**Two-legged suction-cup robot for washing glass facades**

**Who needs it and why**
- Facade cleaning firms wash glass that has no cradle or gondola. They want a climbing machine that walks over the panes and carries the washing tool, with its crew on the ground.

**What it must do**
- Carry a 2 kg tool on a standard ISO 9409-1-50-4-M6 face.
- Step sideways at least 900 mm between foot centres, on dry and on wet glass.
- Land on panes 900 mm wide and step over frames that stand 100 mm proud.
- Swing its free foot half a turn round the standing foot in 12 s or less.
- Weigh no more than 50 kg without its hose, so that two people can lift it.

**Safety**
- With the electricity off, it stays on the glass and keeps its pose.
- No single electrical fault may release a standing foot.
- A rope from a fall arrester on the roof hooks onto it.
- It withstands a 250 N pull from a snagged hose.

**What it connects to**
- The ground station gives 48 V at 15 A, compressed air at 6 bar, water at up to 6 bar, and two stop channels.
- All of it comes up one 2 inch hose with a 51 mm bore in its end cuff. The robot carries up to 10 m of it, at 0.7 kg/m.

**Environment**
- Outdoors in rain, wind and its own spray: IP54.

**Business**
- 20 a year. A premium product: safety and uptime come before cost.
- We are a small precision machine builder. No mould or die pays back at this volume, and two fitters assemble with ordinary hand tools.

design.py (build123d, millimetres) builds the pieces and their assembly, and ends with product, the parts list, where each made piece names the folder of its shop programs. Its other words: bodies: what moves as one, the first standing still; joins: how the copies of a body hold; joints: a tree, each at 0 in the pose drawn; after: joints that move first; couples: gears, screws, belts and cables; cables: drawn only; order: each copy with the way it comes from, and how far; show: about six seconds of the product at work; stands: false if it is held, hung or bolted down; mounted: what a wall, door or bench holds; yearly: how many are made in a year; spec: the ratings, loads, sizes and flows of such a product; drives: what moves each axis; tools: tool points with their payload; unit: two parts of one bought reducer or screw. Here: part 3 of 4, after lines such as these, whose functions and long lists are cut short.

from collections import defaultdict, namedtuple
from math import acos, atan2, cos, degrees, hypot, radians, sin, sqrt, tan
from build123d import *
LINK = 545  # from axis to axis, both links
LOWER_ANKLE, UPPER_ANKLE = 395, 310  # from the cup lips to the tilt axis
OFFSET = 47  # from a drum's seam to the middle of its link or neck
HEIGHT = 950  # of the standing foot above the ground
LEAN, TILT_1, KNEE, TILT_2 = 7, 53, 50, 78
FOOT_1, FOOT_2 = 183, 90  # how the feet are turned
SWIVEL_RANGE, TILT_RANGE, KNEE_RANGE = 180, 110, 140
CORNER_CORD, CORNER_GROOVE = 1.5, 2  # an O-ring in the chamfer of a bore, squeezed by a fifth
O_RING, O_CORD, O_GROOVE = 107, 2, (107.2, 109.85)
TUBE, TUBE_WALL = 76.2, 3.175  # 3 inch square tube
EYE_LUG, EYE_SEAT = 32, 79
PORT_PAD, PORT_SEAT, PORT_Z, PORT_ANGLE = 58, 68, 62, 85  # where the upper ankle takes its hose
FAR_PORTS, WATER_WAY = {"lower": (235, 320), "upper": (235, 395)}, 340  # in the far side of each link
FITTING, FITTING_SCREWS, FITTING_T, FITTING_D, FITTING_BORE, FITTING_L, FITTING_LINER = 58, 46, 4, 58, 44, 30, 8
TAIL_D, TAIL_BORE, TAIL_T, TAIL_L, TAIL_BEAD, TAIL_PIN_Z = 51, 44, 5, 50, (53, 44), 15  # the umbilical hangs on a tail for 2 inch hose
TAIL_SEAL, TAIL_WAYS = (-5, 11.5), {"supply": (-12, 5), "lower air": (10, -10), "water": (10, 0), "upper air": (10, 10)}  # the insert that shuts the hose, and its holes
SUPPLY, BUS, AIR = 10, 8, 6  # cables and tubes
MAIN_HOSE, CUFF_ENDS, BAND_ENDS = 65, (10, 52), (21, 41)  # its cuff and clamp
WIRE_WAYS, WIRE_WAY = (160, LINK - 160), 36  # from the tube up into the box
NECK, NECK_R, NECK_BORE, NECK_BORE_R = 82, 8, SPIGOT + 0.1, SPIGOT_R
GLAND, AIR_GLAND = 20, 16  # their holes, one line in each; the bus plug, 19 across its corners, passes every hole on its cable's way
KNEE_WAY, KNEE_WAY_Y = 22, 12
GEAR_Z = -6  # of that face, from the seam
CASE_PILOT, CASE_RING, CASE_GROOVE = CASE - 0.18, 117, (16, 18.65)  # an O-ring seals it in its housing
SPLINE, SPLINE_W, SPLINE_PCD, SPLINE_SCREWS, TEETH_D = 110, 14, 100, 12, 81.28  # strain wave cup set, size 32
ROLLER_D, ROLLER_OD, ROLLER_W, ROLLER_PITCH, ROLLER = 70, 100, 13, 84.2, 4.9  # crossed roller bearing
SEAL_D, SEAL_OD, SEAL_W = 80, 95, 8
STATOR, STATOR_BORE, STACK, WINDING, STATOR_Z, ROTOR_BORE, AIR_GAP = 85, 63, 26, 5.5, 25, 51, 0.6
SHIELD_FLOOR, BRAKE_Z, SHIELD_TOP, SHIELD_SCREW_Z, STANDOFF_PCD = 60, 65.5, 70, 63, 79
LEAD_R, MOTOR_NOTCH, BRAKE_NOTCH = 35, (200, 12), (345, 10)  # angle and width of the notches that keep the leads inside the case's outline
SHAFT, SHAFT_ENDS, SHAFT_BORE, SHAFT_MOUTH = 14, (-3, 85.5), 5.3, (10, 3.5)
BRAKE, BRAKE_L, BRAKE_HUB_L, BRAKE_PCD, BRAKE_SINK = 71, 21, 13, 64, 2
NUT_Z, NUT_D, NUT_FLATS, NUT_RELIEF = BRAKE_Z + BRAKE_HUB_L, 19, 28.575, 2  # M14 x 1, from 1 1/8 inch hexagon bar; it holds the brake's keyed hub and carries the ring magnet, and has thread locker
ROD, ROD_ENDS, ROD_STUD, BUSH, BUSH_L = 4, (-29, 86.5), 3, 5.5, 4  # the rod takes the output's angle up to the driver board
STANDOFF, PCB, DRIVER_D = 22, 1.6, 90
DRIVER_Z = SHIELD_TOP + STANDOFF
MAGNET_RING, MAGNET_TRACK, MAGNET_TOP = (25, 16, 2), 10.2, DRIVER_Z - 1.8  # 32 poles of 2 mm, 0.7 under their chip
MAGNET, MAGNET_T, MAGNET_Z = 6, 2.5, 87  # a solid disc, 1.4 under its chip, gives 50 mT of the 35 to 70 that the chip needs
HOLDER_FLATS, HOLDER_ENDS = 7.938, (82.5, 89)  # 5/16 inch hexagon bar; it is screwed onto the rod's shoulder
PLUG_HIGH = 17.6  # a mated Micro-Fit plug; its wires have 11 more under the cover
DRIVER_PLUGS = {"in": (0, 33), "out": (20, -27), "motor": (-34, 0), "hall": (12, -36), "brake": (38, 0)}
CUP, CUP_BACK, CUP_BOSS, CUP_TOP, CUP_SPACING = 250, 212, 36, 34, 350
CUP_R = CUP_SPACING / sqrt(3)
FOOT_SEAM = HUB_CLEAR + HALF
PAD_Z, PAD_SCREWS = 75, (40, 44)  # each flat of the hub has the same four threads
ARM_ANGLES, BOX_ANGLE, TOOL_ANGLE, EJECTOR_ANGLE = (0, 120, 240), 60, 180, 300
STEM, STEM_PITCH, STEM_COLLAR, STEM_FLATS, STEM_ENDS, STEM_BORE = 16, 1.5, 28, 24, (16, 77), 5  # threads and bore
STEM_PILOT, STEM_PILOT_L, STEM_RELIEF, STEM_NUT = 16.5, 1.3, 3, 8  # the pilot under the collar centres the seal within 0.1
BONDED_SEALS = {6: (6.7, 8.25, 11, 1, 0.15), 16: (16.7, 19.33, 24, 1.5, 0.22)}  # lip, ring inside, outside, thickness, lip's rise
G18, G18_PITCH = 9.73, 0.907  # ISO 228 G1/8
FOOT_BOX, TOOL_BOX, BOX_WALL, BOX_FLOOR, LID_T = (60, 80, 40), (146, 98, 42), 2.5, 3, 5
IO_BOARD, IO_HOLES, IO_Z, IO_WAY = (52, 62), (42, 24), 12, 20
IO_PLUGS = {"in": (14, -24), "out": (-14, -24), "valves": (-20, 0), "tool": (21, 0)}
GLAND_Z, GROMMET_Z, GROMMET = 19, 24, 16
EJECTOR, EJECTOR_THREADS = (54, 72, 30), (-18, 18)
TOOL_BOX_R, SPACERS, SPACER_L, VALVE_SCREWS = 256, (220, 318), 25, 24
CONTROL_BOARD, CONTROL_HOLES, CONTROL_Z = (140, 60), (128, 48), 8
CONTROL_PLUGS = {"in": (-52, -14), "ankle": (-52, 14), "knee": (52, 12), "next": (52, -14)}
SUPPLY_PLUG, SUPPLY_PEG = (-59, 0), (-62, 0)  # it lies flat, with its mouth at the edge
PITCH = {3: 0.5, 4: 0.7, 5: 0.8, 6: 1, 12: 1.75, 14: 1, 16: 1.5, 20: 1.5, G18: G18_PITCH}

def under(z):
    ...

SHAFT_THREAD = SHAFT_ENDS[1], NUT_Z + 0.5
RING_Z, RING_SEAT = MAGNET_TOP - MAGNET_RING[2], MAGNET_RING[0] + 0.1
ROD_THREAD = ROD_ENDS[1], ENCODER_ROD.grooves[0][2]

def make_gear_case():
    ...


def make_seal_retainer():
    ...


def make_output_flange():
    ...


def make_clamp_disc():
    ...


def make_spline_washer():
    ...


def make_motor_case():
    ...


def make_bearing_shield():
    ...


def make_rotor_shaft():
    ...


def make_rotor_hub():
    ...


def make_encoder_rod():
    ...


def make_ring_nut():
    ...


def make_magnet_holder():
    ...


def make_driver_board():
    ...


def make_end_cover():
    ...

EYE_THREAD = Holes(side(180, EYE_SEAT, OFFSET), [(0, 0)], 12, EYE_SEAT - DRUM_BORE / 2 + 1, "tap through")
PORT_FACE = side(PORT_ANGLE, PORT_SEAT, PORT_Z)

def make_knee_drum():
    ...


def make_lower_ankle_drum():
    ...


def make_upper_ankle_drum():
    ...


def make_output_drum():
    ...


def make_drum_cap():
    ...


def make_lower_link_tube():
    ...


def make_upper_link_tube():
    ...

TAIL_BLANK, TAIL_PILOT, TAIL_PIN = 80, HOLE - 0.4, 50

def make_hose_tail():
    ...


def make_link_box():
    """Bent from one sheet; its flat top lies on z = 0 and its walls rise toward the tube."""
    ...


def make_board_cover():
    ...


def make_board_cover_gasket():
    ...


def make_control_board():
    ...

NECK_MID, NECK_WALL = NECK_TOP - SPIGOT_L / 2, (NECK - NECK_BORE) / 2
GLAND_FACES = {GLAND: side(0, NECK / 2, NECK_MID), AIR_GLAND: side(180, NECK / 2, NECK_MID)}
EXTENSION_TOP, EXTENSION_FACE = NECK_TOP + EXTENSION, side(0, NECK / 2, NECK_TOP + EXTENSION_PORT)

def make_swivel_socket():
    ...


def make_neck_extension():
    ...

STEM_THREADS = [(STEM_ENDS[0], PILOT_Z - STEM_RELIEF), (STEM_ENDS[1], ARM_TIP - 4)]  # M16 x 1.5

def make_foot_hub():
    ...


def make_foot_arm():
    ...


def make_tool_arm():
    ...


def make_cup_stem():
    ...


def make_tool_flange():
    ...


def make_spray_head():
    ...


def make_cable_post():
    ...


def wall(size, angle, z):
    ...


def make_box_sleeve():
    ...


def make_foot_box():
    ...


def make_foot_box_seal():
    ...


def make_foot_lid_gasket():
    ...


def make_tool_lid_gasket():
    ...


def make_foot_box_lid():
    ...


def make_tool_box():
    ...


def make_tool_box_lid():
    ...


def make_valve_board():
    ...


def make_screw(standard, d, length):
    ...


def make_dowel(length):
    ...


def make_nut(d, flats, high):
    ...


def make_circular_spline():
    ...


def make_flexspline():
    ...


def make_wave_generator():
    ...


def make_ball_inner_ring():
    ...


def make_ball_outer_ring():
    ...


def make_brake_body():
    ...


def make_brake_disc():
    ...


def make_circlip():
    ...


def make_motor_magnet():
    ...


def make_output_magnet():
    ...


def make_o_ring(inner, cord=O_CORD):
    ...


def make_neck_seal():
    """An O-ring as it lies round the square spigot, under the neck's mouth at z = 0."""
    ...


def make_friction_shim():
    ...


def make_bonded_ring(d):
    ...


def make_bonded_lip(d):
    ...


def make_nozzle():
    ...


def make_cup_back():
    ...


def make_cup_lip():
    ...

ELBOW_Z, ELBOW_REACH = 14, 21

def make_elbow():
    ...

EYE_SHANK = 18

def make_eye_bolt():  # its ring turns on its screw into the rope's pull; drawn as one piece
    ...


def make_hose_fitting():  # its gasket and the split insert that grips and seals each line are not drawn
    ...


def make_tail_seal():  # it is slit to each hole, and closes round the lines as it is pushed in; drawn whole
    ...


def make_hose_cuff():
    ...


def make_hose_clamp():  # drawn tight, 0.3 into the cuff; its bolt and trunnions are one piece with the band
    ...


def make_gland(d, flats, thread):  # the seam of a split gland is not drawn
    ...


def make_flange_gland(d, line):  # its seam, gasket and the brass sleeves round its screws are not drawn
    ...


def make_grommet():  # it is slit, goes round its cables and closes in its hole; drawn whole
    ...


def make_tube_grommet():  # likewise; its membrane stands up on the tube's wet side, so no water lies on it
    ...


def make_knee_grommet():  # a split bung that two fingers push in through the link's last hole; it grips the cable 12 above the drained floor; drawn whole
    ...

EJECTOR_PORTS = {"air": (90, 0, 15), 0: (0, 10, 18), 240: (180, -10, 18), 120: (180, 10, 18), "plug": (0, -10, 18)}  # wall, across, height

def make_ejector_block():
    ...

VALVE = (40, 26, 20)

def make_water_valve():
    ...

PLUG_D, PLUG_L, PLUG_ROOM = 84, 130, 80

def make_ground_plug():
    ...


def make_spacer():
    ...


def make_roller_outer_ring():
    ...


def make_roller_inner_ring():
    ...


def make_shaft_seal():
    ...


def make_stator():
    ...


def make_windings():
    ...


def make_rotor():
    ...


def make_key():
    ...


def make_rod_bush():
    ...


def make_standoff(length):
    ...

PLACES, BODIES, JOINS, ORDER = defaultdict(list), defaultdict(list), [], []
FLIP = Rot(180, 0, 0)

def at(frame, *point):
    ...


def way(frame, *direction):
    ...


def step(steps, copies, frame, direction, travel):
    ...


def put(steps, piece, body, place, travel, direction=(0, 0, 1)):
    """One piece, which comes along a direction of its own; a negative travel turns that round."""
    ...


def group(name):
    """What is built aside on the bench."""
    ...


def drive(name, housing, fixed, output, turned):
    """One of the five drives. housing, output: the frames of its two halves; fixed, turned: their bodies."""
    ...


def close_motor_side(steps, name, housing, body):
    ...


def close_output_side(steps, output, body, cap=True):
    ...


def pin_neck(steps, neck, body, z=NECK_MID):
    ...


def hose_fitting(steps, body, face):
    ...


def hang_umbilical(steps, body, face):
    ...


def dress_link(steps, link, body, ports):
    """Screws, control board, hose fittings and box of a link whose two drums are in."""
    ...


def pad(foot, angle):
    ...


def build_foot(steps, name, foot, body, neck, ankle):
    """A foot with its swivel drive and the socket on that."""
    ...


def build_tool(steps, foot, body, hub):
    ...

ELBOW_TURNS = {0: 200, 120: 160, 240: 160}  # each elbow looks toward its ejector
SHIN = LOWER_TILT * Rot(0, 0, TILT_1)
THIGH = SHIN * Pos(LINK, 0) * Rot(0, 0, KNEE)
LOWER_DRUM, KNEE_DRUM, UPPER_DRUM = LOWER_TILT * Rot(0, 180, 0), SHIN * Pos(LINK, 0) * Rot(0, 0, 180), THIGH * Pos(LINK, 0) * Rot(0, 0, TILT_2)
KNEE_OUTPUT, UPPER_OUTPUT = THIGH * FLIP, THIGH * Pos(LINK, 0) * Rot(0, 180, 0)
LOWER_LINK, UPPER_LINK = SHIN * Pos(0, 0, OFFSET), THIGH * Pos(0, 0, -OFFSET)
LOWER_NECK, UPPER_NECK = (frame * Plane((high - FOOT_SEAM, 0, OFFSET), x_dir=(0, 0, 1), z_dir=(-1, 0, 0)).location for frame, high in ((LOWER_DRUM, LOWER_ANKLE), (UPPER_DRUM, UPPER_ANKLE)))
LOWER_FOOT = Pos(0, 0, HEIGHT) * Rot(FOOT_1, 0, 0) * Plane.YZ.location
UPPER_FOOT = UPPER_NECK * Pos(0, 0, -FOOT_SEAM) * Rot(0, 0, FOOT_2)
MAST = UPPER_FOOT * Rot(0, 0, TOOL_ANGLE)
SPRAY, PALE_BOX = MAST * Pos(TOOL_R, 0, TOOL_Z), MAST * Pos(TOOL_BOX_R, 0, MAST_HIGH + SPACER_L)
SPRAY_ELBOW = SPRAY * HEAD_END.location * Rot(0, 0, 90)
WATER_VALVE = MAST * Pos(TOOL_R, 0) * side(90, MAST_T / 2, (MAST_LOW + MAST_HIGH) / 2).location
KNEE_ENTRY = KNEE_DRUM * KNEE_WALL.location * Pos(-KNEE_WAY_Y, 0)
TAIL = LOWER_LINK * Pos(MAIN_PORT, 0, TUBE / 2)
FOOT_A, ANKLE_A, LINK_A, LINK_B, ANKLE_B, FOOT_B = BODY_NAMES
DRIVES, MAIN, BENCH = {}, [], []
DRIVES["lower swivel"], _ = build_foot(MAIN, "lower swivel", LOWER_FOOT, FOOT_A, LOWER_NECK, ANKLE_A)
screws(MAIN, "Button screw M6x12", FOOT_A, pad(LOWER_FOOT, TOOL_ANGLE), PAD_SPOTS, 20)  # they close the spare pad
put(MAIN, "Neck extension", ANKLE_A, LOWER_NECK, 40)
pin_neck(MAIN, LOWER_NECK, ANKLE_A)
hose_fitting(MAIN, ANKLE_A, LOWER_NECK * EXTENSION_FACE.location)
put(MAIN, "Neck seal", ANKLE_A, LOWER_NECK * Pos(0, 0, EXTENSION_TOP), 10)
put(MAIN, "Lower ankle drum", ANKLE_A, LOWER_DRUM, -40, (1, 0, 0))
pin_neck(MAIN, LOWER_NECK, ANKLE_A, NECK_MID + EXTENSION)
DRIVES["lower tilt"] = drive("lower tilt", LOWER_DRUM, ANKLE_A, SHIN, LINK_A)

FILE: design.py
step(MAIN, ["@lower tilt drive"], LOWER_DRUM, (0, 0, -1), 115)
close_motor_side(MAIN, "lower tilt", LOWER_DRUM, ANKLE_A)
put(MAIN, "Rope eye", ANKLE_A, LOWER_DRUM * EYE_THREAD.face.location * Rot(0, 0, 100), 30)
put(MAIN, "Output drum", LINK_A, SHIN, 80)
close_output_side(MAIN, SHIN, LINK_A)

put(MAIN, "Lower link tube", LINK_A, LOWER_LINK, 40, (1, 0, 0))
bench = group("knee housing")
put(bench, "Knee drum", LINK_A, KNEE_DRUM, 100)
JOINS.append([put(bench, "Knee grommet", LINK_A, KNEE_ENTRY, 40), "Knee drum-1", "press"])
step(MAIN, ["@knee housing"], KNEE_DRUM, (-1, 0, 0), 40)
dress_link(MAIN, LOWER_LINK, LINK_A, FAR_PORTS["lower"])
hang_umbilical(MAIN, LINK_A, TAIL)
DRIVES["knee"] = drive("knee", KNEE_DRUM, LINK_A, KNEE_OUTPUT, LINK_B)
step(MAIN, ["@knee drive"], KNEE_DRUM, (0, 0, -1), 115)
close_motor_side(MAIN, "knee", KNEE_DRUM, LINK_A)
put(MAIN, "Output drum", LINK_B, KNEE_OUTPUT, 80)
close_output_side(MAIN, KNEE_OUTPUT, LINK_B)

put(MAIN, "Upper link tube", LINK_B, UPPER_LINK, 40, (1, 0, 0))
put(MAIN, "Output drum", LINK_B, UPPER_OUTPUT, -40, (1, 0, 0))
dress_link(MAIN, UPPER_LINK, LINK_B, FAR_PORTS["upper"])
put(MAIN, "Tube grommet", LINK_B, UPPER_LINK * under(-TUBE / 2).location * Pos(WATER_WAY, 0), 15)
DRIVES["upper tilt"] = drive("upper tilt", UPPER_DRUM, ANKLE_B, UPPER_OUTPUT, LINK_B)
step(MAIN, ["@upper tilt drive"], UPPER_OUTPUT, (0, 0, -1), 80)
close_output_side(MAIN, UPPER_OUTPUT, LINK_B)
put(MAIN, "Upper ankle drum", ANKLE_B, UPPER_DRUM, 115)
close_motor_side(MAIN, "upper tilt", UPPER_DRUM, ANKLE_B)
put(MAIN, "Rope eye", ANKLE_B, UPPER_DRUM * EYE_THREAD.face.location * Rot(0, 0, 30), 30)
hose_fitting(MAIN, ANKLE_B, UPPER_DRUM * PORT_FACE.location)

DRIVES["upper swivel"], upper_hub = build_foot(BENCH, "upper swivel", UPPER_FOOT, FOOT_B, UPPER_NECK, ANKLE_B)
build_tool(BENCH, UPPER_FOOT, FOOT_B, upper_hub)
group("tool foot").extend(BENCH)
step(MAIN, ["@tool foot"], UPPER_NECK, (0, 0, -1), 40)
pin_neck(MAIN, UPPER_NECK, ANKLE_B)
GROUND_PLUG = Pos(490, 150, PLUG_D / 2) * Rot(90, 0, 0)  # the first coupling of the umbilical, whose long, thicker lines are the ground station's
put(MAIN, "Ground plug", FOOT_A, GROUND_PLUG, 50, (0, 1, 0))  # it hangs on the hose and is no part of the foot
# The spigots are bonded into the link tubes as well as screwed, which fills the tubes' play.
JOINS += [["Lower link tube-1", "Output drum-1", "glue"], ["Lower link tube-1", "Knee drum-1", "glue"], ["Upper link tube-1", "Output drum-2", "glue"], ["Upper link tube-1", "Output drum-3", "glue"]]

# ---------------------------------------------------------------- hoses and cables
# Rails:
#   48 V, 15 A, from the ground station, which has the 16 A breaker, the brake chopper and one end of the CAN line. It comes through the ground plug and the supply cable, 2 x 2.5 and
#     2 x 0.5 mm2 and a twisted pair. Each control board takes its power on the Mega-Fit J5 (23 A a contact); the two stop cores and the pair go on to its J1.
#   Each branch leaves a control board behind a 10 A fuse, in a bus cable with two cores of 0.75 mm2 and two Micro-Fit contacts a pole. The controller keeps a branch under 9 A.
#   A motor draws 5.9 A at its rated torque and 10 A at its peak, through two cores of 0.5 mm2 and two contacts a phase; that is 7 A from the rail at walking speed.
#   Each driver measures its own rail. Above 57 V a comparator shuts its gates and drops its brake, whatever its controller does, and its own suppressor takes what comes until the brake bites.
#   12 V 0.5 A on each driver board (gates), 24 V 0.3 A on each valve board (ejector block 0.2 A, water valve 0.13 A), and 5 V and 3.3 V on every board, by converters behind a 1 A fuse.
#   Stop A and stop B, 48 V, each behind a 2 A fuse: two loops through the stop button at the ground station, which every board reads or obeys. When either opens, the brakes (0.21 A each)
#     close in 30 ms, the gate drivers shut after 0.09 s, and the valves lose their current. The air stays on, so the ejectors suck, and the water is shut.
# The bus cable (48 V, CAN, both stops, two interlock cores that the cable across the knee crosses) runs: lower control board - knee driver; lower control board - lower tilt driver - lower valve board - lower swivel driver;
#   lower control board - upper control board - upper tilt driver - upper valve board - upper swivel driver; upper valve board - tool box (48 V behind the 1 A fuse, CAN, both stops).
#   Boards of one kind are alike, so the last on each branch has a spare socket. Under a cover or lid a cable's sheath ends, and its cores turn into their plug one by one.
# Each driver: motor phases on J3, Hall sensors and winding thermistor on J4, brake on J5; the motor's and the output's encoder chips lie under the board, over their magnets.
# Each valve board: three release valves, each with its cup's own blow-off, and three vacuum switches on J3; in the tool box J3 switches the water valve.
#   All boards are varnished.
# Each control board has its link's attitude sensor, and a memory that keeps the swivels' angles without power, so that +180 is told from -180.
# Air at 6 bar comes in one tube for each foot (22 l/min an ejector), and water in a third (1.8 l/min at 3 bar), which passes no room that holds a drive or a board.
CONDUIT = 55
BUS_BEND, GRIP = 3 * BUS, 15  # a conduit's end is straight so far into its fitting
MOUTH, PLUG_WIRES = TUBE / 2 + FITTING_L, PCB + PLUG_HIGH + 4.3
ROUND_MOTOR, OUT_OF_GLAND = 51, NECK / 2 + 24
SUPPLY_LEVEL = -53
SPIRAL_START, SPIRAL_TURNS, SPIRAL_GAP = 225, 3, 0.2  # the upper swivel's spirals begin at the angle where the link's box dips toward them
# the line's diameter, its spiral's radius, the height at which that begins, and the angle of the foot at which it ends
SPIRALS = {"bus": (BUS, 80, 46, BOX_ANGLE - 45), "air": (AIR, 87.5, 44, EJECTOR_ANGLE - 60), "water": (AIR, 94.5, 41, TOOL_ANGLE - 30)}
WALL = Pos(0, 0, HEIGHT)


def leg(body, frame, *points):
    return [(body, Vector(at(frame, *point))) for point in points]


def polar(r, angle, z):
    return r * cos(radians(angle)), r * sin(radians(angle)), z


def beside(route, frame, *shift):
    return [(body, point + Vector(way(frame, *shift))) for body, point in route]


def cable(d, finish, route):
    points = [point for _, point in route]
    legs = [Vector(), *[(b - a) / (b - a).length ** 2 for a, b in zip(points, points[1:])], Vector()]  # the shorter leg sets the direction
    ways = [a + b for a, b in zip(legs, legs[1:])]
    return {"d": d, "finish": finish, "through": [[body, [round(v, 1) for v in point], [round(v, 3) for v in along.normalized()]] for (body, point), along in zip(route, ways)]}


def round_motor(body, housing, angle, z, plug):
    """Clockwise round the motor, from that angle and height up past the driver board's edge and over to a plug."""
    x, y = DRIVER_PLUGS[plug]
    end, level = degrees(atan2(y, x)), DRIVER_Z + GEAR_Z
    sweep = (angle - end - 110) % 360 + 40
    count = round(sweep / 40)
    return leg(body, housing, *[polar(ROUND_MOTOR, angle - sweep * k / count, z + (level - 7 - z) * (k / count) ** 1.3) for k in range(count + 1)],
               polar(ROUND_MOTOR - 1, end + 45, level + 4), polar(44, end + 22, level + 17), (x, y, level + PLUG_WIRES))


def to_driver(body, housing, angle, across, z, plug):
    """In through a housing's wall, so far beside that angle, and round the motor."""
    aside = BUS_BEND + across
    start = sqrt((ROUND_MOTOR + BUS_BEND) ** 2 - aside ** 2)
    return (leg(body, housing * Rot(0, 0, angle), (start, -across, z), (start - BUS_BEND * sin(radians(35)), -aside + BUS_BEND * cos(radians(35)), z))
            + round_motor(body, housing, angle - degrees(atan2(aside, start)), z, plug))


def to_control(body, link, plug, z):
    """From the wall of a link's tube to a plug of its control board."""
    x, y = CONTROL_PLUGS[plug]
    out, hole = (1, WIRE_WAYS[1]) if x > 0 else (-1, WIRE_WAYS[0])
    over = -TUBE / 2 - CONTROL_Z - PLUG_WIRES
    return leg(body, link, (hole, -TUBE / 2, z), (hole - 9 * out, over + 9, (2 * z + y) / 3), (hole - 32 * out, over, y), (LINK / 2 + x, over, y))


def to_supply(body, link):
    """From under the grommet of a link's tube into the flat supply socket of its control board."""
    return leg(body, link, (184, SUPPLY_LEVEL, 0), (LINK / 2 + SUPPLY_PLUG[0], SUPPLY_LEVEL, 0))


def thin_cores(body, link):
    x, y = CONTROL_PLUGS["in"]
    top_of_plug = -TUBE / 2 - CONTROL_Z - PCB - PLUG_HIGH
    return cable(4, "grey plastic", leg(body, link, (194, SUPPLY_LEVEL - 3, -3), (201, top_of_plug - 1, -9), (212, top_of_plug - 4, y), (LINK / 2 + x, top_of_plug, y)))


def out_of_neck(body, neck, gland, *inside):
    face = neck * GLAND_FACES[gland].location
    return leg(body, face, *inside, (0, 0, -15), (0, 0, 5), (0, 0, OUT_OF_GLAND - NECK / 2))


def coil(neck, ankle, body, start, end, turns):
    """Slack for a swivel: from a gland at one angle of the neck, anticlockwise through (radius, height) round its socket to another angle."""
    points = [polar(r, start + 55 + (end - start - 55) * k / (len(turns) - 1), z) for k, (r, z) in enumerate(turns)]
    return leg(ankle, neck, polar(82, start + 5, NECK_MID), polar(92, start + 23, NECK_MID), *points[:len(points) // 2]) + leg(body, neck, *points[len(points) // 2:])


def loose_turns(start, angle, radii, high, low):
    """The lower swivel's lines are wound loosely, down to that angle of the foot."""
    mark = (LOWER_NECK.inverse() * LOWER_FOOT * Rot(0, 0, angle) * Pos(1, 0)).position
    sweep = 360 * (len(radii) - 1) + (degrees(atan2(mark.Y, mark.X)) - start) % 360 - 40
    count = round(sweep / 60)
    turns = [(radii[k * len(radii) // count] + 4 * sin(k), high + (low - high) * k / (count - 1) + 2 * cos(1.3 * k)) for k in range(count)]
    return coil(LOWER_NECK, ANKLE_A, FOOT_A, start, start + sweep, turns)


def set_turns(line, *lead):
    """The upper swivel's three lines are heat-set into three spirals, one inside the other, which carry themselves. Each is held only at its ends, and is tied to nothing between them.

    They lie low on the socket, under the sweep of the link's box. Half a turn each way takes the innermost in to radius 70, and the outermost out to 111, 114 over its tube:
    clear of the socket (65), the post (120), the tool arm and the box.
    """
    d, r, high, end = SPIRALS[line]
    sweep = FOOT_2 + end + 360 * SPIRAL_TURNS - SPIRAL_START
    count = round(sweep / 45)
    points = [polar(r, SPIRAL_START + sweep * k / count, high - (d + SPIRAL_GAP) * sweep / 360 * k / count) for k in range(count + 1)]
    return leg(ANKLE_B, UPPER_NECK, *[polar(*point) for point in lead], *points[:count // 2]) + leg(FOOT_B, UPPER_NECK, *points[count // 2:])


def ejector_port(body, foot, name):
    angle, x, z = EJECTOR_PORTS[name]
    return leg(body, pad(foot, EJECTOR_ANGLE) * wall(EJECTOR, angle, z).location, (x, 0, -4), (x, 0, 6))


def into_ejector(body, foot):
    return leg(body, foot, polar(81, EJECTOR_ANGLE - 17, FOOT_SEAM + 14), polar(80, EJECTOR_ANGLE - 4, FOOT_SEAM - 1)) + ejector_port(body, foot, "air")[::-1]


def elbow_end(body, elbow):
    return leg(body, elbow, (ELBOW_REACH + 8, 0, ELBOW_Z), (ELBOW_REACH - 10, 0, ELBOW_Z))


def out_of_box(body, box, size, plug, angle):
    return leg(body, box, (*IO_PLUGS[plug], GROMMET_Z)) + leg(body, box * wall(size, angle, GROMMET_Z).location, (0, 0, -4), (0, 0, 3))


def into_foot_box(body, foot):
    box = pad(foot, BOX_ANGLE)
    return (leg(body, foot, polar(84, BOX_ANGLE - 17, FOOT_SEAM + 29), polar(84, BOX_ANGLE - 5, FOOT_SEAM + 21)) + leg(body, box * wall(FOOT_BOX, 90, GLAND_Z).location, (0, 0, 22), (0, 0, 7), (0, 0, -8))
            + leg(body, box, (6, 10, 23), (11, -8, 31), (*IO_PLUGS["in"], IO_Z + PLUG_WIRES)))


def foot_lines(body, foot):
    box, hub = pad(foot, BOX_ANGLE), foot * Pos(0, 0, FOOT_SEAM) * FLIP
    ways = {0: [polar(135, -14, 96)], 240: [polar(135, 254, 96)], 120: [polar(100, 240, 68), polar(108, 205, 62), polar(110, 172, 62), polar(140, 136, 86)]}
    return [*[cable(AIR, "black plastic", ejector_port(body, foot, a) + leg(body, foot, *ways[a]) + elbow_end(body, foot * Rot(0, 0, a) * Pos(CUP_R, 0, STEM_ENDS[1]) * Rot(0, 0, ELBOW_TURNS[a]))) for a in ARM_ANGLES],
            cable(5, "black rubber", out_of_box(body, box, FOOT_BOX, "valves", 180) + leg(body, foot, polar(101, 0, 68)) + ejector_port(body, foot, "plug")[::-1]),
            cable(BUS, "black rubber", leg(body, box, (*IO_PLUGS["out"], IO_Z + PLUG_WIRES), (-4, -7, 28), (0, 0, IO_Z)) + to_driver(body, hub, -BOX_ANGLE, 0, FOOT_SEAM - PAD_Z, "in")[1:])]

def drive_leads(body, housing):
    """They rise through the notches of shield and board, inside the motor case's outline, so the drive goes through its bulkhead with them plugged in."""
    h, wound, motor, brake = housing * Pos(0, 0, GEAR_Z), STATOR_Z + STACK + WINDING, MOTOR_NOTCH[0], BRAKE_NOTCH[0]
    return [cable(5, "red plastic", leg(body, h, polar(38, motor - 2, wound), polar(39.5, motor - 2, SHIELD_TOP), polar(40.5, motor, DRIVER_Z + 7), polar(38, motor - 7, DRIVER_Z + 17), (*DRIVER_PLUGS["motor"], DRIVER_Z + PCB + PLUG_HIGH))),
            cable(2.5, "grey plastic", leg(body, h, polar(39, motor + 5, wound), polar(41, motor + 5, SHIELD_TOP), polar(42, motor + 6, DRIVER_Z + 4), polar(40, motor + 24, DRIVER_Z + 17), polar(39, 262, DRIVER_Z + 17),
                                           (*DRIVER_PLUGS["hall"], DRIVER_Z + 12))),
            cable(2.5, "blue plastic", leg(body, h, polar(BRAKE / 2, brake, SHIELD_TOP + 5), polar(40, brake, SHIELD_TOP + 12), polar(41, brake, DRIVER_Z + 3), polar(40, brake + 5, DRIVER_Z + 10), (*DRIVER_PLUGS["brake"], DRIVER_Z + 12)))]


# The main hose bends at a radius of 200. The conduits are of polyurethane, for a moving radius of 120. Their free lengths are 910, 1060 and 1575; at the ends of the joints' ranges
# the lower ankle's loop bends at 121, the knee's at 122 and the upper ankle's at 210.
UMBILICAL = (leg(FOOT_A, GROUND_PLUG, (0, 0, PLUG_L - PLUG_ROOM), (0, 0, PLUG_L), (-22, 15, 255), (-6, 73, 369)) + leg(FOOT_A, WALL, (508, -296, -721), (511, -366, -452))
             + leg(LINK_A, LOWER_LINK, (-89, -223, 331), (37, -143, 314), (120, -85, 272), (168, -21, 195)) + leg(LINK_A, TAIL, (0, 0, CUFF_ENDS[1] + GRIP), (0, 0, CUFF_ENDS[1])))
NECK_PORT, DRUM_PORT = LOWER_NECK * EXTENSION_FACE.location, UPPER_DRUM * PORT_FACE.location
(ANKLE_PORT, KNEE_PORT), (THIGH_PORT, UPPER_PORT) = FAR_PORTS.values()
ANKLE_LOOP = (leg(LINK_A, LOWER_LINK, (ANKLE_PORT, 0, GRIP - MOUTH), (ANKLE_PORT, 0, -MOUTH), (234, 5, -159), (227, 14, -249), (210, 23, -338), (172, 29, -420), (103, 36, -478))
              + leg(ANKLE_A, LOWER_LINK, (15, 50, -483), (-54, 69, -430), (-82, 85, -346), (-80, 95, -256)) + leg(ANKLE_A, NECK_PORT, (0, 0, FITTING_L), (0, 0, FITTING_L - GRIP)))
KNEE_LOOP = (leg(LINK_A, LOWER_LINK, (KNEE_PORT, 0, GRIP - MOUTH), (KNEE_PORT, 0, -MOUTH), (314, 3, -174), (307, 15, -279), (316, 40, -381), (357, 80, -469), (434, 127, -522))
             + leg(LINK_B, LOWER_LINK, (531, 167, -519), (616, 187, -462), (670, 190, -371), (692, 184, -268)) + leg(LINK_B, UPPER_LINK, (THIGH_PORT, 0, -MOUTH), (THIGH_PORT, 0, GRIP - MOUTH)))
# It leaves the link's far end and swings wide. Its fitting on the ankle holds it nearly level: over the tool box, whose screw heads are 202 from the sole, its underside is 230 from the sole
# as it sways here, and 245 or more at rest with the tilt within 90 degrees. Its weight acts along the glass, and so does not lower it.
UPPER_LOOP = (leg(LINK_B, UPPER_LINK, (UPPER_PORT, 0, GRIP - MOUTH), (UPPER_PORT, 0, -MOUTH), (448, -15, -189), (532, -16, -279), (580, 32, -389), (537, 104, -483), (410, 155, -510), (301, 152, -453),
                  (229, 125, -347), (193, 101, -222), (189, 97, -89))
              + leg(ANKLE_B, UPPER_LINK, (240, 115, 35), (341, 92, 101)) + leg(ANKLE_B, DRUM_PORT, (0, 0, FITTING_L), (0, 0, FITTING_L - GRIP)))


def from_ground(line):
    """Up the main hose, and straight through its own hole in the tail's seal."""
    spot = TAIL_WAYS[line]
    return beside(UMBILICAL, TAIL, *spot, 0) + leg(LINK_A, TAIL, (*spot, TAIL_PIN_Z), (*spot, TAIL_SEAL[0] + 2))


def to_upper_link(line):
    """The way of a tube from the ground, through the lower link and the knee's conduit."""
    y = TAIL_WAYS[line][1]
    return (from_ground(line) + leg(LINK_A, LOWER_LINK, (201, y, 16), (223, y, 8), (KNEE_PORT - 30, y, -4), (KNEE_PORT - 8, y, -14), (KNEE_PORT, y, -34))
            + beside(KNEE_LOOP, LOWER_LINK, 0, y, 0) + leg(LINK_B, UPPER_LINK, (THIGH_PORT + 0.8 * y, 0.6 * y, -34), (THIGH_PORT + 18, y, -14), (THIGH_PORT + 45, y, -4)))


ROPE_SPLICE = leg(ANKLE_B, WALL, (591, -207, 1147))

CABLES = [
    # The main hose ends in its cuff, and the conduits in their fittings. Their ribs are not drawn
    cable(MAIN_HOSE, "black rubber", UMBILICAL), *[cable(CONDUIT, "black rubber", loop) for loop in (ANKLE_LOOP, KNEE_LOOP, UPPER_LOOP)],
    cable(SUPPLY, "black rubber", from_ground("supply") + leg(LINK_A, LOWER_LINK, (165, -2, 12), (156, -24, 0), (163, -44, 0)) + to_supply(LINK_A, LOWER_LINK)),
    thin_cores(LINK_A, LOWER_LINK), thin_cores(LINK_B, UPPER_LINK),
    # The tail of the steel mesh grip that hangs that cable and the three tubes on the pin of the hose tail.
    cable(2, "stainless steel", leg(LINK_A, TAIL, (0, 0, TAIL_PIN_Z + 3), (0, 0, CUFF_ENDS[1])) + UMBILICAL[-3:-2]),
    cable(BUS, "black rubber", to_control(LINK_A, LOWER_LINK, "knee", 8)[::-1] + leg(LINK_A, LOWER_LINK, (388, -17, 7), (403, 4, 5), (426, 12, 2)) + leg(LINK_A, KNEE_ENTRY, (0, 0, 26), (0, 0, 8))
          + to_driver(LINK_A, KNEE_DRUM, 0, KNEE_WAY_Y, OFFSET, "in")),
    cable(BUS, "black rubber", to_control(LINK_A, LOWER_LINK, "ankle", -6)[::-1] + leg(LINK_A, LOWER_LINK, (170, -16, -9), (196, -5, -11), (ANKLE_PORT - 15, -4, -19), (ANKLE_PORT - 8, -4, -37)) + beside(ANKLE_LOOP, LOWER_LINK, -8, -4, 0)
          + leg(ANKLE_A, LOWER_DRUM, (124, 8, 81), (117, 8, 64), (99, 6, 57)) + to_driver(ANKLE_A, LOWER_DRUM, 0, -4, 57, "in")),
    cable(BUS, "black rubber", to_driver(ANKLE_A, LOWER_DRUM, 0, -4, 37, "out")[::-1] + leg(ANKLE_A, LOWER_DRUM, (105, 6, 39)) + out_of_neck(ANKLE_A, LOWER_NECK, GLAND, (4, 26, -41), (1, 7, -32))
          + loose_turns(0, BOX_ANGLE, (100, 75, 86, 76, 104, 77, 84, 82), 96, 36) + into_foot_box(FOOT_A, LOWER_FOOT)),
    cable(BUS, "black rubber", to_control(LINK_A, LOWER_LINK, "next", -4)[::-1] + leg(LINK_A, LOWER_LINK, (377, -19, -3), (357, -11, -3), (333, -10, -12), (KNEE_PORT + 3, -10, -34)) + beside(KNEE_LOOP, LOWER_LINK, 3, -10, 0)
          + leg(LINK_B, UPPER_LINK, (THIGH_PORT - 7, -6, -36), (THIGH_PORT - 16, -5, -17), (195, -3, -7), (168, -7, -3), (156, -26, -1), (163, -44, 0)) + to_supply(LINK_B, UPPER_LINK)),
    cable(BUS, "black rubber", to_control(LINK_B, UPPER_LINK, "next", 0)[::-1] + leg(LINK_B, UPPER_LINK, (390, -17, -7), (UPPER_PORT, -6, -30)) + beside(UPPER_LOOP, UPPER_LINK, 0, -6, 0)[:-2]
          + leg(ANKLE_B, DRUM_PORT, (6, 0, FITTING_L)) + to_driver(ANKLE_B, UPPER_DRUM, PORT_ANGLE, -6, PORT_Z, "in")),
    cable(BUS, "grey plastic", round_motor(ANKLE_B, UPPER_DRUM, -27, 48, "out")[::-1] + leg(ANKLE_B, UPPER_DRUM, (58, -9, 49), (73, -3, 56)) + out_of_neck(ANKLE_B, UPPER_NECK, GLAND)
          + set_turns("bus", (84, 5, NECK_MID), (96, 17, NECK_MID), (95, 32, 89), (86, 60, 81), (82, 95, 68), (80, 135, 54), (80, 180, 48))
          + leg(FOOT_B, UPPER_FOOT, polar(80, BOX_ANGLE - 19, FOOT_SEAM + 21), polar(81, BOX_ANGLE - 6, FOOT_SEAM + 13)) + into_foot_box(FOOT_B, UPPER_FOOT)[2:]),
    cable(AIR, "black plastic", from_ground("lower air") + leg(LINK_A, LOWER_LINK, (201, -10, 13), (ANKLE_PORT, -6, -12), (ANKLE_PORT + 8, -4, -36)) + beside(ANKLE_LOOP, LOWER_LINK, 8, -4, 0)
          + leg(ANKLE_A, LOWER_DRUM, (126, -8, 81), (135, -8, 60)) + out_of_neck(ANKLE_A, LOWER_NECK, AIR_GLAND, (2, 7, -32))
          + loose_turns(180, EJECTOR_ANGLE, (86, 92, 74, 80, 90, 74, 94, 75, 82, 78), 96, 22) + into_ejector(FOOT_A, LOWER_FOOT)),
    cable(AIR, "#b4b5b0 plastic", to_upper_link("upper air") + leg(LINK_B, UPPER_LINK, (UPPER_PORT - 30, 10, -4), (UPPER_PORT - 8, 9, -14), (UPPER_PORT, 8, -34)) + beside(UPPER_LOOP, UPPER_LINK, 0, 8, 0)[:-2]
          + leg(ANKLE_B, DRUM_PORT, (-6, -10, FITTING_L), (-6, -10, 2)) + leg(ANKLE_B, UPPER_DRUM, (21, 53, 51), (32, 40, 50), (44, 28, 50), (58, 17, 48), (73, 6, 39)) + out_of_neck(ANKLE_B, UPPER_NECK, AIR_GLAND)
          + set_turns("air", (81, 181, 84), (89, 185, 68), (89, 194, 53), (88, 208, 46)) + leg(FOOT_B, UPPER_FOOT, polar(86, EJECTOR_ANGLE - 36, FOOT_SEAM + 21)) + into_ejector(FOOT_B, UPPER_FOOT)),
    # The water leaves the upper link through a grommet, and is tied along the outside of the conduit, on the side away from the sole.
    cable(AIR, "black plastic", to_upper_link("water") + leg(LINK_B, UPPER_LINK, (WATER_WAY - 30, 0, -4), (WATER_WAY - 8, 0, -14), (WATER_WAY, 0, -38), (360, -18, -105))
          + beside(UPPER_LOOP, UPPER_LINK, 0, -CONDUIT / 2 - 1.5 * AIR, 0)[2:-2] + set_turns("water", (161, 97, 158), (124, 104, 124), (103, 119, 82), (97, 148, 53), (96, 186, 43))
          + leg(FOOT_B, MAST, (94, -8, 159), (103, 17, 158), (127, 28, 151), (170, 26, 138), (215, 19, 122))
          + leg(FOOT_B, WATER_VALVE * wall(VALVE, 0, 10).location, (7, 0, 12), (7, 0, -6))),
    cable(AIR, "grey plastic", leg(FOOT_B, WATER_VALVE * wall(VALVE, 180, 10).location, (7, 0, -6), (7, 0, 12)) + leg(FOOT_B, MAST, (334, 16, 115), (354, 6, 111)) + elbow_end(FOOT_B, SPRAY_ELBOW)),
    cable(5, "black rubber", out_of_box(FOOT_B, pad(UPPER_FOOT, BOX_ANGLE), FOOT_BOX, "tool", 0) + leg(FOOT_B, UPPER_FOOT, polar(101, 120, 72), polar(120, 148, 105), polar(142, 168, 168))
          + out_of_box(FOOT_B, PALE_BOX, TOOL_BOX, "valves", 180)[:0:-1] + leg(FOOT_B, PALE_BOX, (-30, -6, IO_Z + PLUG_WIRES), (-4, -18, IO_Z + PLUG_WIRES + 1), (*IO_PLUGS["in"], IO_Z + PCB + PLUG_HIGH))),
    cable(5, "black rubber", leg(FOOT_B, PALE_BOX, (*IO_PLUGS["valves"], GROMMET_Z), (20, 0, 28)) + out_of_box(FOOT_B, PALE_BOX, TOOL_BOX, "valves", 0)[1:] + leg(FOOT_B, MAST, (365, 22, 165), (340, 50, 135))
          + leg(FOOT_B, WATER_VALVE, (-25, 0, 38), (-8, 0, 38))),
    *foot_lines(FOOT_A, LOWER_FOOT), *foot_lines(FOOT_B, UPPER_FOOT),
    *[lead for body, housing in ((FOOT_A, LOWER_FOOT * Pos(0, 0, FOOT_SEAM) * FLIP), (ANKLE_A, LOWER_DRUM), (LINK_A, KNEE_DRUM), (ANKLE_B, UPPER_DRUM), (FOOT_B, UPPER_FOOT * Pos(0, 0, FOOT_SEAM) * FLIP))
      for lead in drive_leads(body, housing)],
    # The safety rope and the other leg of its spliced loop. Its end is fast to the roof, not to the foot
    cable(8, "#5c4a26 cloth", leg(ANKLE_B, UPPER_DRUM, (-EYE_SEAT - 24, -10, OFFSET), (-54, -86, 34)) + ROPE_SPLICE + leg(FOOT_A, WALL, (325, -194, 1815))),
    cable(6, "#5c4a26 cloth", leg(ANKLE_B, UPPER_DRUM, (-EYE_SEAT - 20, -14, OFFSET), (-66, -46, 40), (-38, -86, 33)) + ROPE_SPLICE),
]

# ---------------------------------------------------------------- axes
# name: parent, child, frame on the axis, range as drawn, degrees a second, the body that carries the motor
AXES = {"lower swivel": (FOOT_A, ANKLE_A, LOWER_NECK, (-SWIVEL_RANGE, SWIVEL_RANGE), 20, FOOT_A),
        "lower tilt": (ANKLE_A, LINK_A, SHIN, (-TILT_RANGE - TILT_1, TILT_RANGE - TILT_1), 20, ANKLE_A),
        "knee": (LINK_A, LINK_B, THIGH, (-KNEE, KNEE_RANGE - KNEE), 30, LINK_A),
        "upper tilt": (LINK_B, ANKLE_B, UPPER_DRUM, (-TILT_RANGE - TILT_2, TILT_RANGE - TILT_2), 20, ANKLE_B),
        "upper swivel": (ANKLE_B, FOOT_B, UPPER_NECK, (-SWIVEL_RANGE, SWIVEL_RANGE), 20, FOOT_B)}
FOLDING = {"lower tilt": -TILT_1, "upper tilt": -TILT_2 - 60}  # the knee folds right up only with the feet tilted away from each other
# The controller holds these ranges. It lets the tool box and the post pass under the upper link only while the upper tilt is within 90 degrees of straight.
# N m of weight, payload and 10 m of hanging hose (0.7 kg/m; more is hung from the rope), stretched out sideways from either foot. The drives are rated 281, and the longest side step, 1000, asks 267.
# Full stretch is only passed through, and their peak of 478 leaves 140 there for wind and speeding up. A snagged hose makes 474 in that step and up to 562 at full stretch:
# at its peak a drive stops and its brake falls in, which holds 640; the gear bears 892 for such a moment.
# On wet glass the three treaded cups hold 3 x 3100 N x 0.3 x 202 mm = 560 N m against twisting, so there the controller keeps side steps under 650, which ask 180.
STRETCHED = {"lower swivel": 315, "lower tilt": 310, "knee": 155, "upper tilt": 330, "upper swivel": 335}
HOSE_PULL = 250  # N, when the hose snags


def stride(length, lift, lean=0, turn=0):
    """Joint values that hold the free foot square to the glass, so far from the other and so far off it."""
    out = UPPER_ANKLE + lift - LOWER_ANKLE
    fold = 2 * degrees(acos(hypot(length, out) / (2 * LINK)))
    first = degrees(atan2(length, out)) - fold / 2
    return {"lower swivel": lean, "lower tilt": round(first - TILT_1, 1), "knee": round(fold - KNEE, 1), "upper tilt": round(180 - first - fold - TILT_2, 1), "upper swivel": turn}


def placed(piece, shape):
    return [place * shape for place in PLACES[piece]]


if __name__ == "__main__":
    assembly = Compound(children=[
        *placed("Knee drum", make_knee_drum()),  # Knee drum
        *placed("Lower ankle drum", make_lower_ankle_drum()),  # Lower ankle drum
        *placed("Upper ankle drum", make_upper_ankle_drum()),  # Upper ankle drum
        *placed("Output drum", make_output_drum()),  # Output drum
        *placed("Lower link tube", make_lower_link_tube()),  # Lower link tube
        *placed("Upper link tube", make_upper_link_tube()),  # Upper link tube
        *placed("Swivel socket", make_swivel_socket()),  # Swivel socket
        *placed("Neck extension", make_neck_extension()),  # Neck extension
        *placed("Foot hub", make_foot_hub()),  # Foot hub
        *placed("Foot arm", make_foot_arm()),  # Foot arm
        *placed("Tool arm", make_tool_arm()),  # Tool arm
        *placed("Tool flange", make_tool_flange()),  # Tool flange
        *placed("Gear case", make_gear_case()),  # Gear case
        *placed("Seal retainer", make_seal_retainer()),  # Seal retainer
        *placed("Motor case", make_motor_case()),  # Motor case
        *placed("Bearing shield", make_bearing_shield()),  # Bearing shield
        *placed("Output flange", make_output_flange()),  # Output flange
        *placed("Clamp disc", make_clamp_disc()),  # Clamp disc
        *placed("Rotor hub", make_rotor_hub()),  # Rotor hub
        *placed("Cable post", make_cable_post()),  # Cable post
        *placed("End cover", make_end_cover()),  # End cover
        *placed("Link box", make_link_box()),  # Link box
        *placed("Spray head", make_spray_head()),  # Spray head
        *placed("Spline washer", make_spline_washer()),  # Spline washer
        *placed("Rotor shaft", make_rotor_shaft()),  # Rotor shaft
        *placed("Encoder rod", make_encoder_rod()),  # Encoder rod
        *placed("Cup stem", make_cup_stem()),  # Cup stem
        *placed("Drum cap", make_drum_cap()),  # Drum cap
        *placed("Tool box", make_tool_box()),  # Tool box
        *placed("Tool box lid", make_tool_box_lid()),  # Tool box lid
        *placed("Foot box", make_foot_box()),  # Foot box
        *placed("Foot box lid", make_foot_box_lid()),  # Foot box lid
        *placed("Board cover", make_board_cover()),  # Board cover
        *placed("Board cover gasket", make_board_cover_gasket()),  # Board cover gasket
        *placed("Foot lid gasket", make_foot_lid_gasket()),  # Foot lid gasket
        *placed("Tool lid gasket", make_tool_lid_gasket()),  # Tool lid gasket
        *placed("Foot box seal", make_foot_box_seal()),  # Foot box seal
        *placed("Driver board", make_driver_board()),  # Driver board
        *placed("Control board", make_control_board()),  # Control board
        *placed("Valve board", make_valve_board()),  # Valve board
        *placed("Magnet holder", make_magnet_holder()),  # Magnet holder
        *placed("Hose tail", make_hose_tail()),  # Hose tail
        *placed("Ring nut", make_ring_nut()),  # Ring nut
        *placed("Box sleeve", make_box_sleeve()),  # Box sleeve
        *placed("Circular spline", make_circular_spline()),  # Circular spline
        *placed("Flexspline", make_flexspline()),  # Flexspline
        *placed("Wave generator", make_wave_generator()),  # Wave generator
        *placed("Friction shim", make_friction_shim()),  # Friction shim
        *placed("Roller bearing outer ring", make_roller_outer_ring()),  # Roller bearing outer ring
        *placed("Roller bearing inner ring", make_roller_inner_ring()),  # Roller bearing inner ring
        *placed("Shaft seal", make_shaft_seal()),  # Shaft seal
        *placed("Ball bearing outer ring", make_ball_outer_ring()),  # Ball bearing outer ring
        *placed("Ball bearing inner ring", make_ball_inner_ring()),  # Ball bearing inner ring
        *placed("Motor stator", make_stator()),  # Motor stator
        *placed("Motor windings", make_windings()),  # Motor windings
        *placed("Motor rotor", make_rotor()),  # Motor rotor
        *placed("Brake body", make_brake_body()),  # Brake body
        *placed("Brake disc", make_brake_disc()),  # Brake disc
        *placed("Key", make_key()),  # Key
        *placed("Circlip", make_circlip()),  # Circlip
        *placed("Rod bush", make_rod_bush()),  # Rod bush
        *placed("Motor encoder magnet", make_motor_magnet()),  # Motor encoder magnet
        *placed("Output encoder magnet", make_output_magnet()),  # Output encoder magnet
        *placed("Cover O-ring", make_o_ring(O_RING)),  # Cover O-ring
        *placed("Case O-ring", make_o_ring(CASE_RING)),  # Case O-ring
        *placed("Retainer O-ring", make_o_ring(ROLLER_OD, CORNER_CORD)),  # Retainer O-ring
        *placed("Spline O-ring", make_o_ring(SPLINE)),  # Spline O-ring
        *placed("Neck seal", make_neck_seal()),  # Neck seal
        *placed("Bonded seal M6 ring", make_bonded_ring(6)),  # Bonded seal M6 ring
        *placed("Bonded seal M6 lip", make_bonded_lip(6)),  # Bonded seal M6 lip
        *placed("Bonded seal M16 ring", make_bonded_ring(STEM)),  # Bonded seal M16 ring
        *placed("Bonded seal M16 lip", make_bonded_lip(STEM)),  # Bonded seal M16 lip
        *placed("Cup back", make_cup_back()),  # Cup back
        *placed("Cup lip", make_cup_lip()),  # Cup lip
        *placed("Elbow", make_elbow()),  # Elbow
        *placed("Nozzle", make_nozzle()),  # Nozzle
        *placed("Ejector block", make_ejector_block()),  # Ejector block
        *placed("Water valve", make_water_valve()),  # Water valve
        *placed("Rope eye", make_eye_bolt()),  # Rope eye
        *placed("Hose fitting", make_hose_fitting()),  # Hose fitting
        *placed("Tail seal", make_tail_seal()),  # Tail seal
        *placed("Hose cuff", make_hose_cuff()),  # Hose cuff
        *placed("Hose clamp", make_hose_clamp()),  # Hose clamp
        *placed("Neck gland", make_flange_gland(GLAND, BUS)),  # Neck gland
        *placed("Air gland", make_flange_gland(AIR_GLAND, AIR)),  # Air gland
        *placed("Cable gland", make_gland(GLAND, 24, 8)),  # Cable gland
        *placed("Gland nut", make_nut(GLAND, 24, 4)),  # Gland nut
        *placed("Knee grommet", make_knee_grommet()),  # Knee grommet
        *placed("Grommet", make_grommet()),  # Grommet
        *placed("Tube grommet", make_tube_grommet()),  # Tube grommet
        *placed("Ground plug", make_ground_plug()),  # Ground plug
        *placed("Spacer", make_spacer()),  # Spacer
        *placed("Standoff M3x8", make_standoff(8)),  # Standoff M3x8
        *placed("Standoff M3x22", make_standoff(STANDOFF)),  # Standoff M3x22
        *placed("Stem nut", make_nut(STEM, 24, STEM_NUT)),  # Stem nut
        *placed("Dowel 6x16", make_dowel(16)),  # Dowel 6x16
        *placed("Dowel 6x12", make_dowel(12)),  # Dowel 6x12
        *placed("Dowel 6x50", make_dowel(TAIL_PIN)),  # Dowel 6x50
        *placed("Screw M3x10", make_screw("ISO4762", 3, 10)),  # Screw M3x10
        *placed("Screw M3x25", make_screw("ISO4762", 3, 25)),  # Screw M3x25
        *placed("Screw M4x12", make_screw("ISO4762", 4, 12)),  # Screw M4x12
        *placed("Screw M5x20", make_screw("ISO4762", 5, 20)),  # Screw M5x20
        *placed("Screw M5x30", make_screw("ISO4762", 5, 30)),  # Screw M5x30
        *placed("Screw M3x6", make_screw("ISO4762", 3, 6)),  # Screw M3x6
        *placed("Screw M5x40", make_screw("ISO4762", 5, 40)),  # Screw M5x40
        *placed("Screw M6x20", make_screw("ISO4762", 6, 20)),  # Screw M6x20
        *placed("Screw M6x40", make_screw("ISO4762", 6, 40)),  # Screw M6x40
        *placed("Screw M3x8", make_screw("ISO4762", 3, 8)),  # Screw M3x8
        *placed("Screw M6x16", make_screw("ISO4762", 6, 16)),  # Screw M6x16
        *placed("Screw M4x25", make_screw("ISO4762", 4, 25)),  # Screw M4x25
        *placed("Screw M4x10", make_screw("ISO4762", 4, 10)),  # Screw M4x10
        *placed("Screw M4x16", make_screw("ISO4762", 4, 16)),  # Screw M4x16
        *placed("Button screw M6x12", make_screw("ISO7380", 6, 12)),  # Button screw M6x12
        *placed("Button screw M6x16", make_screw("ISO7380", 6, 16)),  # Button screw M6x16
        *placed("Button screw M3x5", make_screw("ISO7380", 3, 5)),  # Button screw M3x5
        *placed("Output screw", make_screw("ISO4762", 6, 16)),  # Output screw
        *placed("Neck screw", make_screw("ISO10642", 6, 14)),  # Neck screw
        *placed("Shield screw", make_screw("ISO10642", 3, 8)),  # Shield screw
        *placed("Cover screw", make_screw("ISO4762", 4, 12)),  # Cover screw
        *placed("Cap screw", make_screw("ISO10642", 5, 50)),  # Cap screw
        *placed("Board screw", make_screw("TAPPING", 2.9, 9.5)),  # Board screw
        *placed("Lid screw", make_screw("TAPPING", 2.9, 13)),  # Lid screw
    ])

ANODISED, SIX, SEVEN, PRINTED = "aluminium", "aluminium 6061-T6", "aluminium 7075-T6", "PA12"
GEAR = "strain wave reducer, high-torque cup component set 32, 160 to 1, 178 N m at 2000 rpm, 281 N m average, 484 N m repeated peak"
ROLLERS, HOLDING_BRAKE = "crossed roller bearing 70 x 100 x 13, split outer ring, 27.7 kN", "slim spring-applied brake 4 N m, 48 V 10 W, bore 14, 71 x 21"
MOTOR = "frameless torque motor 85 x 26, bore 51, 2.7 N m, Hall sensors, wound for 800 rpm at 48 V"
SUCTION_PLATE = "vacuum suction plate 250 mm, flat, grey nitrile lip with wet-grip tread on an aluminium back, M16 x 1.5, 3100 N at -75 kPa"
STRONG_SCREWS, DRY_SCREWS = ("Screw M3x10", "Screw M4x12", "Screw M5x20", "Screw M5x30", "Screw M5x40"), ("Screw M3x6", "Screw M3x25")  # in the drives, zinc-flake coated


def made(material, finish, **more):
    return {"material": material, "finish": finish, **more}


def bought(name, material, finish, grams, *threads):
    return {"bought": name, "material": material, "finish": finish, "grams": grams, **({"threads": list(threads)} if threads else {})}


def thread(male, d, pitch, start, end, x=0, y=0):
    return {"male": male, "d": d, "pitch": pitch, "from": [x, y, start], "to": [x, y, end]}


def cap_screw(name):
    return {"bought": "ISO4762 " + name.split()[-1] + " 12.9" * (name in STRONG_SCREWS), "finish": "zinc steel" if name in STRONG_SCREWS + DRY_SCREWS else "stainless steel"}


MADE = {
    **{name: made(SIX, ANODISED) for name in ("Knee drum", "Lower ankle drum", "Upper ankle drum", "Output drum", "Lower link tube", "Upper link tube", "Swivel socket", "Neck extension", "Foot hub",
                                              "Foot arm", "Tool arm", "Tool flange", "Gear case", "Seal retainer", "Motor case", "Bearing shield")},
    **{name: made(SEVEN, ANODISED) for name in ("Output flange", "Clamp disc", "Rotor hub", "Cable post")},
    "End cover": made(SIX, "polished aluminium"), "Link box": made("aluminium 5052-H32", ANODISED), "Spray head": made(SIX, "#1f4f9a anodised aluminium"),
    "Spline washer": made("steel C45", "blackened steel"), "Rotor shaft": made("alloy steel 42CrMo4", "steel", threads=[thread(True, SHAFT, PITCH[SHAFT], *SHAFT_THREAD)]),
    "Encoder rod": made("stainless steel 303", "stainless steel", threads=[thread(True, ROD_STUD, PITCH[ROD_STUD], *ROD_THREAD)]),
    "Cup stem": made("stainless steel 303", "stainless steel", threads=[thread(True, STEM, STEM_PITCH, *ends) for ends in STEM_THREADS]),
    "Drum cap": made(PRINTED, "#8d9094 plastic"), "Tool box": made(PRINTED, "#c4c3b8 plastic"), "Tool box lid": made(PRINTED, "#c4c3b8 plastic"),
    **{name: made(PRINTED, "dark grey plastic") for name in ("Foot box", "Foot box lid", "Board cover")},
    **{name: made("foam", "black rubber") for name in ("Board cover gasket", "Foot lid gasket", "Tool lid gasket", "Foot box seal")},  # closed-cell EPDM
    **{name: made("FR4", "green") for name in ("Driver board", "Control board", "Valve board")},
    "Magnet holder": made(SIX, "aluminium", threads=[thread(False, ROD_STUD, PITCH[ROD_STUD], HOLDER_ENDS[0], MAGNET_Z)]), "Hose tail": made(SIX, "black anodised aluminium"),
    "Ring nut": made(SIX, "aluminium", threads=[thread(False, SHAFT, PITCH[SHAFT], NUT_Z + NUT_RELIEF, RING_Z)]), "Box sleeve": made("stainless steel 303", "stainless steel"),
}
BOUGHT = {
    "Circular spline": bought(GEAR, "cast iron", "grey steel", 445), "Flexspline": bought(GEAR, "alloy steel", "bright steel", 178), "Wave generator": bought(GEAR, "bearing steel", "bright steel", 267),
    "Friction shim": bought("diamond-coated friction shim 52 x 27.5 x 0.15, eight holes", "spring steel", "nickel", 1.6),
    "Roller bearing outer ring": bought(ROLLERS, "bearing steel", "ground steel", 200), "Roller bearing inner ring": bought(ROLLERS, "bearing steel", "ground steel", 150),
    "Shaft seal": bought(f"rotary shaft seal {SEAL_D} x {SEAL_OD} x {SEAL_W}, type A, nbr", "rubber", "black rubber", 36),
    "Ball bearing outer ring": {"bought": "BEARING 6903"}, "Ball bearing inner ring": {"bought": "BEARING 6903"},
    "Motor stator": bought(MOTOR, "laminated silicon steel", "steel", 328.5), "Motor windings": bought(MOTOR, "copper, potted", "copper", 182), "Motor rotor": bought(MOTOR, "steel ring with neodymium magnets", "nickel", 212.4),
    "Brake body": bought(HOLDING_BRAKE, "mild steel S235", "zinc steel", 390), "Brake disc": bought(HOLDING_BRAKE, "steel hub, aluminium disc with linings", "black linings", 46),
    "Key": bought("parallel key DIN6885 A 5 x 5 x 12, steel C45", "steel C45", "bright steel", 2.14),
    "Circlip": bought("shaft circlip DIN 471 14 x 1, groove 13.4 x 1.1", "spring steel", "blackened spring steel", 0.65),
    "Rod bush": bought("wrapped composite bush 4 x 5.5 x 4", "mild steel strip with sintered bronze and PTFE lining", "tin-plated steel", 0.34),
    "Motor encoder magnet": bought("encoder ring magnet {} x {} x {}, bonded ferrite, 16 pole pairs on its face".format(*MAGNET_RING), "bonded ferrite", "black plastic", 2.1),
    "Output encoder magnet": bought(f"encoder disc magnet {MAGNET} x {MAGNET_T}, solid, diametric, N38SH", "neodymium", "nickel", 0.53),
    "Cover O-ring": {"bought": f"ORING {O_RING}x{O_CORD}"}, "Case O-ring": {"bought": f"ORING {CASE_RING}x{O_CORD}"},
    "Retainer O-ring": {"bought": f"ORING {ROLLER_OD}x{CORNER_CORD}"}, "Spline O-ring": {"bought": f"ORING {SPLINE}x{O_CORD}"},
    "Neck seal": bought(f"nitrile O-ring 84 x {CORNER_CORD}, stretched round the square spigot", "rubber NBR", "black rubber", 0.6),
    **{f"Bonded seal M{d} {part}": bought("bonded seal M{}, {} x {} x {}, nitrile, 400 bar".format(d, BONDED_SEALS[d][0], *BONDED_SEALS[d][2:4]), material, finish, grams)
       for d, weights in ((6, (0.32, 0.023)), (STEM, (1.86, 0.14))) for (part, material, finish), grams in zip((("ring", "stainless steel 316", "stainless steel"), ("lip", "rubber NBR", "black rubber")), weights)},

    "Cup back": bought(SUCTION_PLATE, "aluminium", "#c9c9c4 paint", 620, thread(False, STEM, STEM_PITCH, CUP_TOP, 15.5)), "Cup lip": bought(SUCTION_PLATE, "rubber NBR", "#8e9296 rubber", 160),
    "Elbow": bought("push-in elbow G1/8 with sealing ring, 6 mm tube, swivelling, 10 bar", "brass", "black plastic", 13, thread(True, G18, G18_PITCH, 0, -6)),
    "Nozzle": bought("flat fan nozzle G1/8, 110 degrees, 0.6 l/min at 3 bar, stainless", "stainless steel 303", "stainless steel", 11, thread(True, G18, G18_PITCH, 0, -8)),
    "Ejector block": bought("vacuum ejector block, three stations with 0.7 nozzles, each with its own filter, holding valve, release valve with blow-off and hand override, and vacuum switch, sucks when unpowered, brass inserts, 24 V 5 W",
                            "PA6", "#b4b5b0 plastic", 260, *[thread(False, 5, 0.8, EJECTOR[2], EJECTOR[2] - 12, 0, y) for y in EJECTOR_THREADS]),
    "Water valve": bought("solenoid water valve 2/2, push-in 6 mm, 24 V 3 W, closed at rest, IP65", "PA6", "black plastic", 85),
    "Rope eye": bought(f"swivel eye bolt M12 x {EYE_SHANK}, 500 kg in any direction, stainless", "stainless steel 316", "dark steel", 170, thread(True, 12, 1.75, -EYE_SHANK, 0)),
    "Hose fitting": bought("flange fitting for corrugated conduit NW48, with gasket and split sealing insert, polyamide, IP65", "PA6", "black plastic", 36),
    "Tail seal": bought(f"split multi-hole sealing insert {TAIL_BORE}, one hole {SUPPLY} and three of {AIR}, IP66", "rubber EPDM", "black rubber", 28),
    "Hose cuff": bought(f"moulded end cuff of a 2 inch spiral hose, {TAIL_D} x {MAIN_HOSE}", "rubber EPDM", "black rubber", 62),
    "Hose clamp": bought("T-bolt hose clamp 63 to 68, band 20, stainless", "stainless steel 304", "black stainless steel", 60),
    "Neck gland": bought(f"split flange cable gland with gasket and strain relief for a cable with its plug on, hole {GLAND}, cable {BUS} mm, polyamide with brass sleeves, IP66", "PA6", "black plastic", 17),
    "Air gland": bought(f"split flange cable gland with gasket and strain relief, hole {AIR_GLAND}, tube {AIR} mm, polyamide with brass sleeves, IP66", "PA6", "black plastic", 17),
    "Cable gland": bought("split cable gland M20 x 1.5 for a cable with its plug on, cable 8 mm, polyamide, IP65", "PA6", "black plastic", 10, thread(True, GLAND, 1.5, 0, -8)),
    "Gland nut": bought("gland locknut M20 x 1.5, brass", "brass", "nickel", 6, thread(False, GLAND, 1.5, 0, 4)),
    "Knee grommet": bought(f"split push-in sealing grommet with a cone, hole {KNEE_WAY}, cable {BUS} mm, IP66", "rubber EPDM", "black rubber", 5),
    "Grommet": bought(f"slit membrane grommet, hole {GROMMET}, wall {BOX_WALL}, cable to 6 mm, IP54", "rubber EPDM", "black rubber", 0.8),
    "Tube grommet": bought(f"split sealing grommet with a raised membrane for several cables, hole {WIRE_WAY}, wall 3, IP66", "rubber EPDM", "black rubber", 6),
    "Ground plug": bought("hybrid round power supply plug, 48 V 25 A, signals, three couplings for 6 mm tube, potted, with a drained back shell, IP65", "PA6", "black plastic", 310),
    "Spacer": bought(f"aluminium spacer 14 x 6.4 x {SPACER_L}", "aluminium", "aluminium", 8.2),
    **{f"Standoff M3x{n}": bought(f"male-female hexagon standoff M3 x {n} + 6, 5.5 across flats, aluminium", "aluminium", "aluminium", round(0.071 * n, 2), thread(True, 3, 0.5, -0.75, -6), thread(False, 3, 0.5, n, n - 6))
       for n in (CONTROL_Z, STANDOFF)},
    "Stem nut": {"bought": "ISO4035 M16x1.5", "finish": "stainless steel"},
    **{name: {"bought": "ISO2338 " + name.split()[-1]} for name in PLACES if name.startswith("Dowel")},
    # Every screw, nut and stem in metal goes in with medium thread locker, which also seals the threads that go through a wall.
    **{name: cap_screw(name) for name in PLACES if name.startswith("Screw")},
    **{name: {"bought": "ISO7380 " + name.split()[-1], "finish": "stainless steel"} for name in PLACES if name.startswith("Button")},
    "Output screw": {"bought": "ISO4762 M6x16 12.9", "finish": "zinc steel"}, "Neck screw": {"bought": "ISO10642 M6x14", "finish": "stainless steel"},
    "Shield screw": {"bought": "ISO10642 M3x8", "finish": "zinc steel"}, "Cover screw": {"bought": "ISO4762 M4x12", "finish": "black stainless steel"}, "Cap screw": {"bought": "ISO10642 M5x50", "finish": "stainless steel"},
    "Board screw": {"bought": "TAPPING 2.9x9.5"}, "Lid screw": {"bought": "TAPPING 2.9x13", "finish": "stainless steel"},
}
